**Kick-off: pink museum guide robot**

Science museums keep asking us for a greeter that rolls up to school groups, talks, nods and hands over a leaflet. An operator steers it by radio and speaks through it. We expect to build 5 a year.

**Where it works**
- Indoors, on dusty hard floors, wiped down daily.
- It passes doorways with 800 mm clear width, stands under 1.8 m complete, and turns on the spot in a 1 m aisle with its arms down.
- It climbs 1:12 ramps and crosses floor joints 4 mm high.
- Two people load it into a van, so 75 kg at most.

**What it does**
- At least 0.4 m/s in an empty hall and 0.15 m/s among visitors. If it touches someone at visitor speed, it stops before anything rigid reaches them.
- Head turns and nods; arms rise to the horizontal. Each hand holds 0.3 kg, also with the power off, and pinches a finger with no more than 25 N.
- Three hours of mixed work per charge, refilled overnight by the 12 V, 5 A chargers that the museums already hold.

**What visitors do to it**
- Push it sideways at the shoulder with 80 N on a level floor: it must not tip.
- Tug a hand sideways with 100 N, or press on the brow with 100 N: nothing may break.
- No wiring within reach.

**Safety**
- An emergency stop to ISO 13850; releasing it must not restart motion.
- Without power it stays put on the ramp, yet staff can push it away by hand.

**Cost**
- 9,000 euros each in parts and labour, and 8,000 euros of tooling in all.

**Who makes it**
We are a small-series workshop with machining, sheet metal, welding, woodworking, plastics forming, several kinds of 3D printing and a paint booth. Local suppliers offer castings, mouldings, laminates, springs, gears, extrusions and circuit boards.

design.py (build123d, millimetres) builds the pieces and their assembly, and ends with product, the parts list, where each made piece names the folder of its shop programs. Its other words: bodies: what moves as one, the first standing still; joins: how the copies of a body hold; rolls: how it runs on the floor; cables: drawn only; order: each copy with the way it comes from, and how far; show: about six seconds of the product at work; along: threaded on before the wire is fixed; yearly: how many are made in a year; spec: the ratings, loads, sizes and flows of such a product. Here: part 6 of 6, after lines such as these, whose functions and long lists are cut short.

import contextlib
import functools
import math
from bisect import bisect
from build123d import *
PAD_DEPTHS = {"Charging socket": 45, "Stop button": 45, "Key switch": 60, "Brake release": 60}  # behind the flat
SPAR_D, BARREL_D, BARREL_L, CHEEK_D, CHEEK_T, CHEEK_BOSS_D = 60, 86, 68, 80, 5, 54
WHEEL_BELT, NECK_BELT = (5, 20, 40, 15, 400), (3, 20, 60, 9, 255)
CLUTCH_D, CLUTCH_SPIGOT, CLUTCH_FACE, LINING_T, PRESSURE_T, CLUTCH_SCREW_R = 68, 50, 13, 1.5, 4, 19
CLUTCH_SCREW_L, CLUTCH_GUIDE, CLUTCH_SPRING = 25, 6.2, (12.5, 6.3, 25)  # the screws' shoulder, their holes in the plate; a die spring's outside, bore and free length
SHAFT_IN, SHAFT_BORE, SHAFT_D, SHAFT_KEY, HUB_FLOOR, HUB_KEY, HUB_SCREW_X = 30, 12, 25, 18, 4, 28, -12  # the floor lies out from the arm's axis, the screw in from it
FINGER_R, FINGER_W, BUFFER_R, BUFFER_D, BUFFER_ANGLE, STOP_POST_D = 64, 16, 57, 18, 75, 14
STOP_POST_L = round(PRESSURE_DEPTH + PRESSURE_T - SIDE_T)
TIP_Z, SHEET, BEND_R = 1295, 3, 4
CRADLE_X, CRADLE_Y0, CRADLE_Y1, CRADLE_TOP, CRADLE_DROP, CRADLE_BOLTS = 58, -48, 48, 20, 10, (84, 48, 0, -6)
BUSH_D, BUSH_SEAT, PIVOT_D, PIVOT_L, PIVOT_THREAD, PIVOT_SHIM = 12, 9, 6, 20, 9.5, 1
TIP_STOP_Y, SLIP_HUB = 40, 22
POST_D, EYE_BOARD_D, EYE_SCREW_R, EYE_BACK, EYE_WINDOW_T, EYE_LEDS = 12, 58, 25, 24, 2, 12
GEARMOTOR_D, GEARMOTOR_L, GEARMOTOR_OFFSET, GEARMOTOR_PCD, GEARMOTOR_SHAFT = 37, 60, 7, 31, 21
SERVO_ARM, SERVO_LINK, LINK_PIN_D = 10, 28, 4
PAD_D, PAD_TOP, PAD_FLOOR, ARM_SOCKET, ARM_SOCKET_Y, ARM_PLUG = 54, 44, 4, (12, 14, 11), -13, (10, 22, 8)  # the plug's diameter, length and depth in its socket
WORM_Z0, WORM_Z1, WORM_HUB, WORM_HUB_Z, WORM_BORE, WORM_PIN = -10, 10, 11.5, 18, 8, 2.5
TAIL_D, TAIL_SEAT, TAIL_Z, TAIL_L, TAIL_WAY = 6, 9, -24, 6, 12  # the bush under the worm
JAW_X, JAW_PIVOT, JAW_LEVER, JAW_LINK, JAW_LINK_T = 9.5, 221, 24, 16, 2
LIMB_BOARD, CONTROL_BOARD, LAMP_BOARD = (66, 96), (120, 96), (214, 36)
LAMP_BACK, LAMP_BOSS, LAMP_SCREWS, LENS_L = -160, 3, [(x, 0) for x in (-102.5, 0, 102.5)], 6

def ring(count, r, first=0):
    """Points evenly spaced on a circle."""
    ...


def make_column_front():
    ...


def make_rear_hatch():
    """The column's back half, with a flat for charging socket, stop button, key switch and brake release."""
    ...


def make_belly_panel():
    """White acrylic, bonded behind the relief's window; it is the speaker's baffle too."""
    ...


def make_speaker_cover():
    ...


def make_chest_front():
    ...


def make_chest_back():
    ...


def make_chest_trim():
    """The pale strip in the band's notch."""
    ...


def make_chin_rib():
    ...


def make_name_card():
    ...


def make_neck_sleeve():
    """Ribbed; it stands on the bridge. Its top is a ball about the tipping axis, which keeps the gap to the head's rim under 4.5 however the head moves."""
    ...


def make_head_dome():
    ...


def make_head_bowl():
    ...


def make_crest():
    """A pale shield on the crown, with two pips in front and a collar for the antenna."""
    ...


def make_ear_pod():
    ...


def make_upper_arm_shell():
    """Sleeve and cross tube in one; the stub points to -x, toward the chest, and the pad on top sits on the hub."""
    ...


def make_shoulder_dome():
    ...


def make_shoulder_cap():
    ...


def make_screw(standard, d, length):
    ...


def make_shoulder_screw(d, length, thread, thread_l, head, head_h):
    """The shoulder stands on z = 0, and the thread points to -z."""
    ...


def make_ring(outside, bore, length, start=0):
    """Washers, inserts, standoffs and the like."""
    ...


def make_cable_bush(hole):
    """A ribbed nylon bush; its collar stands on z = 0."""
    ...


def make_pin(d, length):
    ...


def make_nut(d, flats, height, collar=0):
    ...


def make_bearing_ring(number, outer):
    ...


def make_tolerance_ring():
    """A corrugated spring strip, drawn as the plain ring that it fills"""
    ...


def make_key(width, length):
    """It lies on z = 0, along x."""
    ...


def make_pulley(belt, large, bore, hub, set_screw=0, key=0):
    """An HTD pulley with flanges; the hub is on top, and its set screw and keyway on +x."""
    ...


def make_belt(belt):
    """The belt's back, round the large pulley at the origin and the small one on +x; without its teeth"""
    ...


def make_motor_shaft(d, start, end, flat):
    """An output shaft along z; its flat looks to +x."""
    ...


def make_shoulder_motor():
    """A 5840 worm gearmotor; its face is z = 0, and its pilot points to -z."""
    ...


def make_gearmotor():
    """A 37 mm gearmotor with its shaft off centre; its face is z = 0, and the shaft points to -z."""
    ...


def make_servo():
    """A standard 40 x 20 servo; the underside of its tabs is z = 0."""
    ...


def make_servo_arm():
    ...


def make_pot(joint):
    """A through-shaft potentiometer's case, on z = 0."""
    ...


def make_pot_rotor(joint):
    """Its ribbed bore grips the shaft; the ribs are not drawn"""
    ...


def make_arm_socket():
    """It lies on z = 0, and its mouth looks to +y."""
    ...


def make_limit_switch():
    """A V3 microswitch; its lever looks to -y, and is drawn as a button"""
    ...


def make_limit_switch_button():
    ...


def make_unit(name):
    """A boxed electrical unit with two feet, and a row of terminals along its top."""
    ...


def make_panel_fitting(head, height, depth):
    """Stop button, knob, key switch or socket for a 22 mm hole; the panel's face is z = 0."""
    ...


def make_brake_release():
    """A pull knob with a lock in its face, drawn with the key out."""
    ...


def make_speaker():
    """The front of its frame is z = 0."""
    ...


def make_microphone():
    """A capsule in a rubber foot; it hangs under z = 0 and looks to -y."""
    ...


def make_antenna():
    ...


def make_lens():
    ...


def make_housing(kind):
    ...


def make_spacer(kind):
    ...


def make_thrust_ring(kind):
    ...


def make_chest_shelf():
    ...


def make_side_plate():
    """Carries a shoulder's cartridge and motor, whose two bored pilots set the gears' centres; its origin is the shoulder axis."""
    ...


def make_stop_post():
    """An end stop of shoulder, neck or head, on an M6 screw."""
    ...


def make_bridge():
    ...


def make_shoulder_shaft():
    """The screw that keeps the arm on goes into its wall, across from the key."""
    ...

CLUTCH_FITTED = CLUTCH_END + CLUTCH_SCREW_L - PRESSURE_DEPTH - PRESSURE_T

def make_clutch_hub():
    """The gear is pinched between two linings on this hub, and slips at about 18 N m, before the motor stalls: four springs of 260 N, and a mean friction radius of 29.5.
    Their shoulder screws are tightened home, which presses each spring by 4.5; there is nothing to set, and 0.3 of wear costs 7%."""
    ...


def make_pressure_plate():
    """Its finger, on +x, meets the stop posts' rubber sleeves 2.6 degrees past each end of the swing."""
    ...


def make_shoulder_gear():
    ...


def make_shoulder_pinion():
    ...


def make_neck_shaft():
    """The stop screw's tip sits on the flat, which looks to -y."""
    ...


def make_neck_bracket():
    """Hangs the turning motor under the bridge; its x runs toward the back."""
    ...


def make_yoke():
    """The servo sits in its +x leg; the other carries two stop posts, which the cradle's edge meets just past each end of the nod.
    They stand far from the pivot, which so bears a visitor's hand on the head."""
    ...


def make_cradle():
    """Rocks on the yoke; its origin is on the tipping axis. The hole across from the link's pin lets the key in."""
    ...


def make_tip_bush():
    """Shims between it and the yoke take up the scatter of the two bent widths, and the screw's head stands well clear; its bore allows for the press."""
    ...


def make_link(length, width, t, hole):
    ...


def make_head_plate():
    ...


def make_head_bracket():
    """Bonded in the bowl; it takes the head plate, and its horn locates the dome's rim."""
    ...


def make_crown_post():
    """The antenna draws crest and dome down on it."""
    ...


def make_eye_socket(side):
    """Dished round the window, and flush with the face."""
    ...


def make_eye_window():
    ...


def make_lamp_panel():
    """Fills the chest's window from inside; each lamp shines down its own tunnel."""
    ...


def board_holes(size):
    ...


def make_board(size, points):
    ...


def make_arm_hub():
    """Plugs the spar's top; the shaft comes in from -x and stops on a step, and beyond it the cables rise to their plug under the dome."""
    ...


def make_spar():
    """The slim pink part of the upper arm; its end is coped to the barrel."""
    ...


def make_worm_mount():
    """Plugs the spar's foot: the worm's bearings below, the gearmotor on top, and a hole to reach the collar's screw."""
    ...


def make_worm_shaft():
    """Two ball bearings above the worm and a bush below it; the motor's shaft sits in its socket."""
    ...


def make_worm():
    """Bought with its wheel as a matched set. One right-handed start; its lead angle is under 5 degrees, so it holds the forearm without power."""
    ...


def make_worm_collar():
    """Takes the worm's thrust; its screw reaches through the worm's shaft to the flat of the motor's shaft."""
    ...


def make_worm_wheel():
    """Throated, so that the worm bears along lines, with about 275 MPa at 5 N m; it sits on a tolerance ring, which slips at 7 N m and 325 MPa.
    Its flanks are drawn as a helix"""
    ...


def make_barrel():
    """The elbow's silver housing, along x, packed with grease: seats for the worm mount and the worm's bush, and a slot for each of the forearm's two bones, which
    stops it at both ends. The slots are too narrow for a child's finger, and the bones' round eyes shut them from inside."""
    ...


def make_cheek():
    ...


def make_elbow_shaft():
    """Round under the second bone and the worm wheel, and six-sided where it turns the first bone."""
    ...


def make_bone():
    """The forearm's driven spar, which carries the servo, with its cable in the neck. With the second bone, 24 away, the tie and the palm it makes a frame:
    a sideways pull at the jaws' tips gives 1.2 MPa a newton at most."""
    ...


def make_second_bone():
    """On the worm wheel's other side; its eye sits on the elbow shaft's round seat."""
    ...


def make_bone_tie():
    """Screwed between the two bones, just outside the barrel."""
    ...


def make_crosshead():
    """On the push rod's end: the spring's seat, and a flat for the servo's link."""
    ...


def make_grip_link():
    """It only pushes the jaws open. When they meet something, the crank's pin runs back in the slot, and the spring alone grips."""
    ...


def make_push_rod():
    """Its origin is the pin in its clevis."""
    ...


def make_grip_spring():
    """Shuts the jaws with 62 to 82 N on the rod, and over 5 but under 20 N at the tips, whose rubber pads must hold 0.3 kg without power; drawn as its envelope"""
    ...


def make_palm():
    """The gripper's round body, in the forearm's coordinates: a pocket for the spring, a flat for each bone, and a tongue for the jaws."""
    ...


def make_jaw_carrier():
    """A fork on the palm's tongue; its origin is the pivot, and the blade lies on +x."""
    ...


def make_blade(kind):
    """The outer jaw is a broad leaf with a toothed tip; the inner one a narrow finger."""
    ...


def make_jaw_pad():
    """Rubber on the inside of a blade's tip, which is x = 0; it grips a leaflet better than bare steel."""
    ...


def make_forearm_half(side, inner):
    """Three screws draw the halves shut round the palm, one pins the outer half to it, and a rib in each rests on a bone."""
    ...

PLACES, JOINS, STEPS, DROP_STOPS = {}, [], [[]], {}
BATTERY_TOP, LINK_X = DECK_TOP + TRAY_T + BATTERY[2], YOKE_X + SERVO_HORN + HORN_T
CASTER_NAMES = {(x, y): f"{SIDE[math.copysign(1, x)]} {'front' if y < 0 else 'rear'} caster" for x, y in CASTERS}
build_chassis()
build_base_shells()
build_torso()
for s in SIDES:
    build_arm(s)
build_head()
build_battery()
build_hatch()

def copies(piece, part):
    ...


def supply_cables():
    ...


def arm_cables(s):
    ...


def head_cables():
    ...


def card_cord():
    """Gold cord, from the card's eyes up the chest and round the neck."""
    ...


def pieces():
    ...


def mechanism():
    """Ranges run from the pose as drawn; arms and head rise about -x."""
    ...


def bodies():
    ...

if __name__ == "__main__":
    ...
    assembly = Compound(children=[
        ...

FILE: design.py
        *copies("Limb board", make_board(LIMB_BOARD, board_holes(LIMB_BOARD))),  # Limb board
        *copies("Control board", make_board(CONTROL_BOARD, board_holes(CONTROL_BOARD))),  # Control board
        *copies("Fuse block", make_unit("Fuse block")),  # Fuse block
        *copies("Contactor", make_unit("Contactor")),  # Contactor
        *copies("Wheel driver", make_unit("Wheel driver")),  # Wheel driver
        *copies("Motor fuses", make_unit("Motor fuses")),  # Motor fuses
        *copies("Amplifier", make_unit("Amplifier")),  # Amplifier
        *copies("Receiver", make_unit("Receiver")),  # Receiver
        *copies("Cap screw M4x8", make_screw("ISO4762", 4, 8)),  # Cap screw M4x8
        *copies("Chest shelf", make_chest_shelf()),  # Chest shelf
        *copies("Side plate", make_side_plate()),  # Side plate
        *copies("Shoulder housing", make_housing("shoulder")),  # Shoulder housing
        *copies("Bearing 6004 outer", make_bearing_ring(6004, True)),  # Bearing 6004 outer
        *copies("Bearing 6004 inner", make_bearing_ring(6004, False)),  # Bearing 6004 inner
        *copies("Shoulder spacer", make_spacer("shoulder")),  # Shoulder spacer
        *copies("Shoulder pot", make_pot("shoulder")),  # Shoulder pot
        *copies("Shoulder pot rotor", make_pot_rotor("shoulder")),  # Shoulder pot rotor
        *copies("Cap screw M3x8", make_screw("ISO4762", 3, 8)),  # Cap screw M3x8
        *copies("Shoulder shaft", make_shoulder_shaft()),  # Shoulder shaft
        *copies("Shoulder motor", make_shoulder_motor()),  # Shoulder motor
        *copies("Shoulder motor shaft", make_motor_shaft(8, -25, 20, (-25, -5))),  # Shoulder motor shaft
        *copies("Cap screw M4x16", make_screw("ISO4762", 4, 16)),  # Cap screw M4x16
        *copies("Shoulder pinion", make_shoulder_pinion()),  # Shoulder pinion
        *copies("Key 6x18", make_key(6, 18)),  # Key 6x18
        *copies("Clutch hub", make_clutch_hub()),  # Clutch hub
        *copies("Set screw M5x12", make_screw("ISO4026", 5, 12)),  # Set screw M5x12
        *copies("Clutch lining", make_ring(CLUTCH_D, CLUTCH_SPIGOT + 0.2, LINING_T)),  # Clutch lining
        *copies("Shoulder gear", make_shoulder_gear()),  # Shoulder gear
        *copies("Pressure plate", make_pressure_plate()),  # Pressure plate
        *copies("Clutch spring", make_ring(*CLUTCH_SPRING[:2], CLUTCH_FITTED)),  # Clutch spring
        *copies("Clutch screw", make_shoulder_screw(PIVOT_D - 0.03, CLUTCH_SCREW_L, 5, PIVOT_THREAD, 10, 4.5)),  # Clutch screw
        *copies("Stop post", make_stop_post()),  # Stop post
        *copies("Stop sleeve", make_ring(BUFFER_D, STOP_POST_D + 0.1, STOP_POST_L)),  # Stop sleeve
        *copies("Cap screw M6x30", make_screw("ISO4762", 6, 30)),  # Cap screw M6x30
        *copies("Cable bush 12", make_cable_bush(SHAFT_BORE)),  # Cable bush 12
        *copies("Bridge", make_bridge()),  # Bridge
        *copies("Neck housing", make_housing("neck")),  # Neck housing
        *copies("Bearing 6005 outer", make_bearing_ring(6005, True)),  # Bearing 6005 outer
        *copies("Bearing 6005 inner", make_bearing_ring(6005, False)),  # Bearing 6005 inner
        *copies("Neck spacer", make_spacer("neck")),  # Neck spacer
        *copies("Neck pot", make_pot("neck")),  # Neck pot
        *copies("Neck pot rotor", make_pot_rotor("neck")),  # Neck pot rotor
        *copies("Neck shaft", make_neck_shaft()),  # Neck shaft
        *copies("Neck thrust ring", make_thrust_ring("neck")),  # Neck thrust ring
        *copies("Limit switch", make_limit_switch()),  # Limit switch
        *copies("Limit switch button", make_limit_switch_button()),  # Limit switch button
        *copies("Cap screw M3x14", make_screw("ISO4762", 3, 14)),  # Cap screw M3x14
        *copies("Neck pulley", make_pulley(NECK_BELT, 1, 25, 44, 8)),  # Neck pulley
        *copies("Cap screw M8x50", make_screw("ISO4762", 8, 50)),  # Cap screw M8x50
        *copies("Neck bracket", make_neck_bracket()),  # Neck bracket
        *copies("Neck motor", make_gearmotor()),  # Neck motor
        *copies("Neck motor shaft", make_motor_shaft(6, -GEARMOTOR_SHAFT, 10, (-GEARMOTOR_SHAFT, -8))),  # Neck motor shaft
        *copies("Neck motor pulley", make_pulley(NECK_BELT, 0, 6, SLIP_HUB, 4)),  # Neck motor pulley
        *copies("Set screw M4x5", make_screw("ISO4026", 4, 5)),  # Set screw M4x5
        *copies("Cap screw M4x10", make_screw("ISO4762", 4, 10)),  # Cap screw M4x10
        *copies("Neck belt", make_belt(NECK_BELT)),  # Neck belt
        *copies("Neck sleeve", make_neck_sleeve()),  # Neck sleeve
        *copies("Column front", make_column_front()),  # Column front
        *copies("Belly panel", make_belly_panel()),  # Belly panel
        *copies("Speaker cover", make_speaker_cover()),  # Speaker cover
        *copies("Speaker", make_speaker()),  # Speaker
        *copies("Tapping screw 3.5x13", make_screw("TAPPING", 3.5, 13)),  # Tapping screw 3.5x13
        *copies("Chest front", make_chest_front()),  # Chest front
        *copies("Chest trim", make_chest_trim()),  # Chest trim
        *copies("Chin rib", make_chin_rib()),  # Chin rib
        *copies("Lamp panel", make_lamp_panel()),  # Lamp panel
        *copies("Amber lens", make_lens()),  # Amber lens
        *copies("Red lens", make_lens()),  # Red lens
        *copies("Lamp board", make_board(LAMP_BOARD, LAMP_SCREWS)),  # Lamp board
        *copies("Tapping screw 2.9x9.5", make_screw("TAPPING", 2.9, 9.5)),  # Tapping screw 2.9x9.5
        *copies("Chest back", make_chest_back()),  # Chest back
        *copies("Button screw M5x10", make_screw("ISO7380", 5, 10)),  # Button screw M5x10
        *copies("Key 8x28", make_key(8, 28)),  # Key 8x28
        *copies("Elbow barrel", make_barrel()),  # Elbow barrel
        *copies("Worm bush", make_ring(TAIL_SEAT + 0.03, TAIL_D, TAIL_L)),  # Worm bush
        *copies("Worm mount", make_worm_mount()),  # Worm mount
        *copies("Worm shaft", make_worm_shaft()),  # Worm shaft
        *copies("Bearing 6900 outer", make_bearing_ring(6900, True)),  # Bearing 6900 outer
        *copies("Bearing 6900 inner", make_bearing_ring(6900, False)),  # Bearing 6900 inner
        *copies("Worm", make_worm()),  # Worm
        *copies("Worm pin", make_ring(WORM_PIN, 1.5, 10)),  # Worm pin
        *copies("Worm collar", make_worm_collar()),  # Worm collar
        *copies("Elbow motor", make_gearmotor()),  # Elbow motor
        *copies("Elbow motor shaft", make_motor_shaft(6, -GEARMOTOR_SHAFT, 10, (-GEARMOTOR_SHAFT, -8))),  # Elbow motor shaft
        *copies("Cap screw M3x35", make_screw("ISO4762", 3, 35)),  # Cap screw M3x35
        *copies("Set screw M4x8", make_screw("ISO4026", 4, 8)),  # Set screw M4x8
        *copies("Cap screw M4x40", make_screw("ISO4762", 4, 40)),  # Cap screw M4x40
        *copies("Worm wheel", make_worm_wheel()),  # Worm wheel
        *copies("Tolerance ring", make_tolerance_ring()),  # Tolerance ring
        *copies("Palm", make_palm()),  # Palm
        *copies("Push rod", make_push_rod()),  # Push rod

        *copies("Jaw link", make_link(JAW_LINK, 6, JAW_LINK_T, 3.1)),  # Jaw link
        *copies("Pin 3x10", make_pin(3, 10)),  # Pin 3x10
        *copies("Grip spring", make_grip_spring()),  # Grip spring
        *copies("Crosshead", make_crosshead()),  # Crosshead
        *copies("Set screw M3x5", make_screw("ISO4026", 3, 5)),  # Set screw M3x5
        *copies("Jaw carrier", make_jaw_carrier()),  # Jaw carrier
        *copies("Pin 4x22", make_pin(4, 22)),  # Pin 4x22
        *copies("Pin 3x22", make_pin(3, 22)),  # Pin 3x22
        *copies("Outer blade", make_blade("outer")),  # Outer blade
        *copies("Cap screw M3x10", make_screw("ISO4762", 3, 10)),  # Cap screw M3x10
        *copies("Jaw pad", make_jaw_pad()),  # Jaw pad
        *copies("Inner blade", make_blade("inner")),  # Inner blade
        *copies("Bone", make_bone()),  # Bone
        *copies("Bone tie", make_bone_tie()),  # Bone tie
        *copies("Second bone", make_second_bone()),  # Second bone
        *copies("Servo", make_servo()),  # Servo
        *copies("Servo arm", make_servo_arm()),  # Servo arm
        *copies("Servo link", make_link(SERVO_LINK, 9, SHEET, 4.1)),  # Servo link
        *copies("Grip link", make_grip_link()),  # Grip link
        *copies("Link screw", make_shoulder_screw(LINK_PIN_D, CRADLE_X - LINK_X, 3, 3, 7, 2.5)),  # Link screw
        *copies("Elbow shaft", make_elbow_shaft()),  # Elbow shaft
        *copies("Elbow thrust ring", make_thrust_ring("elbow")),  # Elbow thrust ring
        *copies("Elbow cheek", make_cheek()),  # Elbow cheek
        *copies("Bearing 6000 outer", make_bearing_ring(6000, True)),  # Bearing 6000 outer
        *copies("Bearing 6000 inner", make_bearing_ring(6000, False)),  # Bearing 6000 inner
        *copies("Countersunk screw M3x12", make_screw("ISO10642", 3, 12)),  # Countersunk screw M3x12
        *copies("Elbow pot", make_pot("elbow")),  # Elbow pot
        *copies("Elbow pot rotor", make_pot_rotor("elbow")),  # Elbow pot rotor
        *copies("Spar", make_spar()),  # Spar
        *copies("Button screw M3x8", make_screw("ISO7380", 3, 8)),  # Button screw M3x8
        *copies("Arm hub", make_arm_hub()),  # Arm hub
        *copies("Spring pin", make_ring(5, 3, SPAR_D)),  # Spring pin
        *copies("Upper arm shell", make_upper_arm_shell()),  # Upper arm shell
        *copies("Cap screw M4x12", make_screw("ISO4762", 4, 12)),  # Cap screw M4x12
        *copies("Arm socket", make_arm_socket()),  # Arm socket
        *copies("Arm plug", make_ring(ARM_PLUG[0], 0, ARM_PLUG[1])),  # Arm plug
        *copies("Forearm outer left", make_forearm_half(1, False)),  # Forearm outer left
        *copies("Cap screw M4x14", make_screw("ISO4762", 4, 14)),  # Cap screw M4x14
        *copies("Forearm inner left", make_forearm_half(1, True)),  # Forearm inner left
        *copies("Tapping screw 2.9x13", make_screw("TAPPING", 2.9, 13)),  # Tapping screw 2.9x13
        *copies("Shoulder dome", make_shoulder_dome()),  # Shoulder dome
        *copies("Shoulder cap", make_shoulder_cap()),  # Shoulder cap
        *copies("Forearm outer right", make_forearm_half(-1, False)),  # Forearm outer right
        *copies("Forearm inner right", make_forearm_half(-1, True)),  # Forearm inner right
        *copies("Yoke", make_yoke()),  # Yoke
        *copies("Cap screw M6x35", make_screw("ISO4762", 6, 35)),  # Cap screw M6x35
        *copies("Lock nut M6", make_nut(6, 10, 5.2, 1.8)),  # Lock nut M6
        *copies("Cradle", make_cradle()),  # Cradle
        *copies("Tip bush", make_tip_bush()),  # Tip bush
        *copies("Shim pack", make_ring(BUSH_D, PIVOT_D + 0.1, PIVOT_SHIM)),  # Shim pack
        *copies("Pivot screw", make_shoulder_screw(PIVOT_D - 0.03, PIVOT_L, 5, PIVOT_THREAD, 10, 4.5)),  # Pivot screw
        *copies("Lock nut M5", make_nut(5, 8, 4.7, 1.5)),  # Lock nut M5
        *copies("Head bowl", make_head_bowl()),  # Head bowl
        *copies("Head bracket", make_head_bracket()),  # Head bracket
        *copies("Insert M4", make_ring(5, 4, 8, -8)),  # Insert M4
        *copies("Head plate", make_head_plate()),  # Head plate
        *copies("Crown post", make_crown_post()),  # Crown post
        *copies("Microphone", make_microphone()),  # Microphone
        *copies("Head dome", make_head_dome()),  # Head dome
        *copies("Eye socket left", make_eye_socket(1)),  # Eye socket left
        *copies("Eye window", make_eye_window()),  # Eye window
        *copies("Eye board", make_board((EYE_BOARD_D,), ring(2, EYE_SCREW_R))),  # Eye board
        *copies("Ear pod", make_ear_pod()),  # Ear pod
        *copies("Eye socket right", make_eye_socket(-1)),  # Eye socket right
        *copies("Crest", make_crest()),  # Crest
        *copies("Antenna", make_antenna()),  # Antenna
        *copies("Rear hatch", make_rear_hatch()),  # Rear hatch
        *copies("Charging socket", make_panel_fitting(29, 6, PAD_DEPTHS["Charging socket"])),  # Charging socket
        *copies("Ring nut", make_nut(22, 27, 5)),  # Ring nut
        *copies("Stop button", make_panel_fitting(40, 28, PAD_DEPTHS["Stop button"])),  # Stop button
        *copies("Key switch", make_panel_fitting(29, 12, PAD_DEPTHS["Key switch"])),  # Key switch
        *copies("Brake release", make_brake_release()),  # Brake release
        *copies("Name card", make_name_card()),  # Name card
    ])

product = {
    "name": "Pink museum guide robot",
    "yearly": 5,
    "pieces": pieces(),
    "bodies": bodies(),
    "joins": JOINS,
    **mechanism(),
    "rolls": {"along": [0, -1, 0], "wheels": [["left wheel", "Wheel-1"], ["right wheel", "Wheel-2"],
                                              *([f"{name} wheel", bodies()[f"{name} wheel"][0]] for name in CASTER_NAMES.values())]},
    # Rails. Battery 12 V 33 Ah, through the 40 A terminal fuse and 6 mm2 leads to the fuse block; the charging socket feeds it there (7.5 A fuse, 1 mm2). A lead ties its minus to the deck.
    #   Motor rail 12 V, 30 A fuse, behind the contactor; the motor fuses split it: wheel driver (25 A fuse, 2 x 12 A peak, 2.5 mm2), three limb boards (10 A fuse, 7 A peak, 1 mm2).
    #   Logic rail 12 V, 3 A fuse, through the key switch's first pole: control board, eyes (35 mA each), contactor coil (0.25 A).
    #   Amplifier 12 V, 3 A fuse, from the fuse block through the key switch's second pole; its minus goes straight to the block.
    #   5 V, 1 A from the control board's converter: controller, receiver and chest lamps (160 mA; twenty channels of a shift register, on "lamps").
    #   Each limb board makes its own 5 V for controller and potentiometers, and 6.5 V, 2 A for its servo; it reads each H bridge's current on a shunt,
    #   and limits it to 3.2 A. The bus cables carry I2C and ground, each on its own socket.
    # The contactor's coil is fed through the stop button, the two brakes' lever switches ("left brake", "right brake"), and then the key switch's third pole (start)
    #   or the contactor's own auxiliary contact. The button or a released brake so cuts the motor rail, and nothing starts until both brakes are back on and the key is
    #   turned to start. The controller reads the coil's feed, and opens the coil's return on a lost radio link or a charger in the socket (third pole, on "charger").
    # Wheel motors, their encoders and brakes: wheel driver, one 7 mm cable each (1.5 mm2). The brakes close without power. The knob on the hatch, which only moves
    #   with its key, holds both open by Bowden cables, and the robot is then pushed by hand.
    # Bumper switches: control board, a socket each, held shut by their cams, so that a broken lead or a missing skirt counts as a bump. On a bump the driver brakes,
    #   the rail stays on, and only backing off is allowed. Among visitors the controller keeps to 0.15 m/s, and drives only with the arms down:
    #   6.5 mm to trip, 4.5 in 30 ms of delay and 14 of braking at 0.8 m/s2 make the skirt's 25.
    #   The full 0.5 m/s is for a closed hall, while the operator holds a button.
    # Arm boards: shoulder motor on "motor 1", its potentiometer on "pot 1"; elbow motor on "motor 2", its potentiometer on "pot 2", gripper on "servo".
    #   These three run through the hollow shoulder shaft to one plug, which passes the shaft's bore and is joined under the dome. The worms hold the arms.
    # Head board, the same as the arms': turning motor on "motor 1", its potentiometer on "pot 1", the limit switches on their two sockets, the tipping servo on "servo";
    #   "motor 2" is spare. Servo, microphone (to the receiver) and both eyes (control board) pass through the hollow neck shaft. Speaker: amplifier.
    # Plugs are JST, and on each board leads of unlike kinds differ in series or pin count. Like leads are coded: each plug has one way blanked, in a different place,
    #   and its socket lacks that pin. Limb boards: power NV 2, servo XA 3, bus XH 3; coded: motors VH 3, potentiometers PH 4, limit switches PH 3.
    #   Control board: power VH 2, stop button XA 2, the charger's contact EH 2, wheel driver XH 3, key EH 4, contactor XA 4, radio PH 4, lamps XH 5;
    #   coded: brake switches EH 3, eyes PH 3, bus XH 4, bumpers PH 5.
    # Each cable is drawn as one round sheath, without its cores and plugs
    "cables": [*supply_cables(), *arm_cables(1), *arm_cables(-1), *head_cables(), card_cord()],
    "order": STEPS[0],
    "show": [{"light": True, "seconds": 0.4},
             {"move": {"roll": 280, "head turn": -40}, "seconds": 1.4},
             {"move": {"head turn": 35, "head tip": 7, "left shoulder": 85, "left elbow": 20, "left gripper": 30}, "seconds": 1.6},
             {"move": {"head turn": 0, "head tip": -10, "left shoulder": 20, "left elbow": -20, "left gripper": 0, "right shoulder": 60, "right elbow": -40, "right gripper": 30}, "seconds": 1.6},
             {"move": {"head tip": 0, "left shoulder": 0, "left elbow": 0, "right shoulder": 0, "right elbow": 0, "right gripper": 0}, "seconds": 1.4}],
    "spec": {"grams": 66000,
             "volts": 12,
             "loads": [{"on": "Palm-1", "newtons": 100, "way": [1, 0, 0]}]},  # a child tugs a hand aside
}
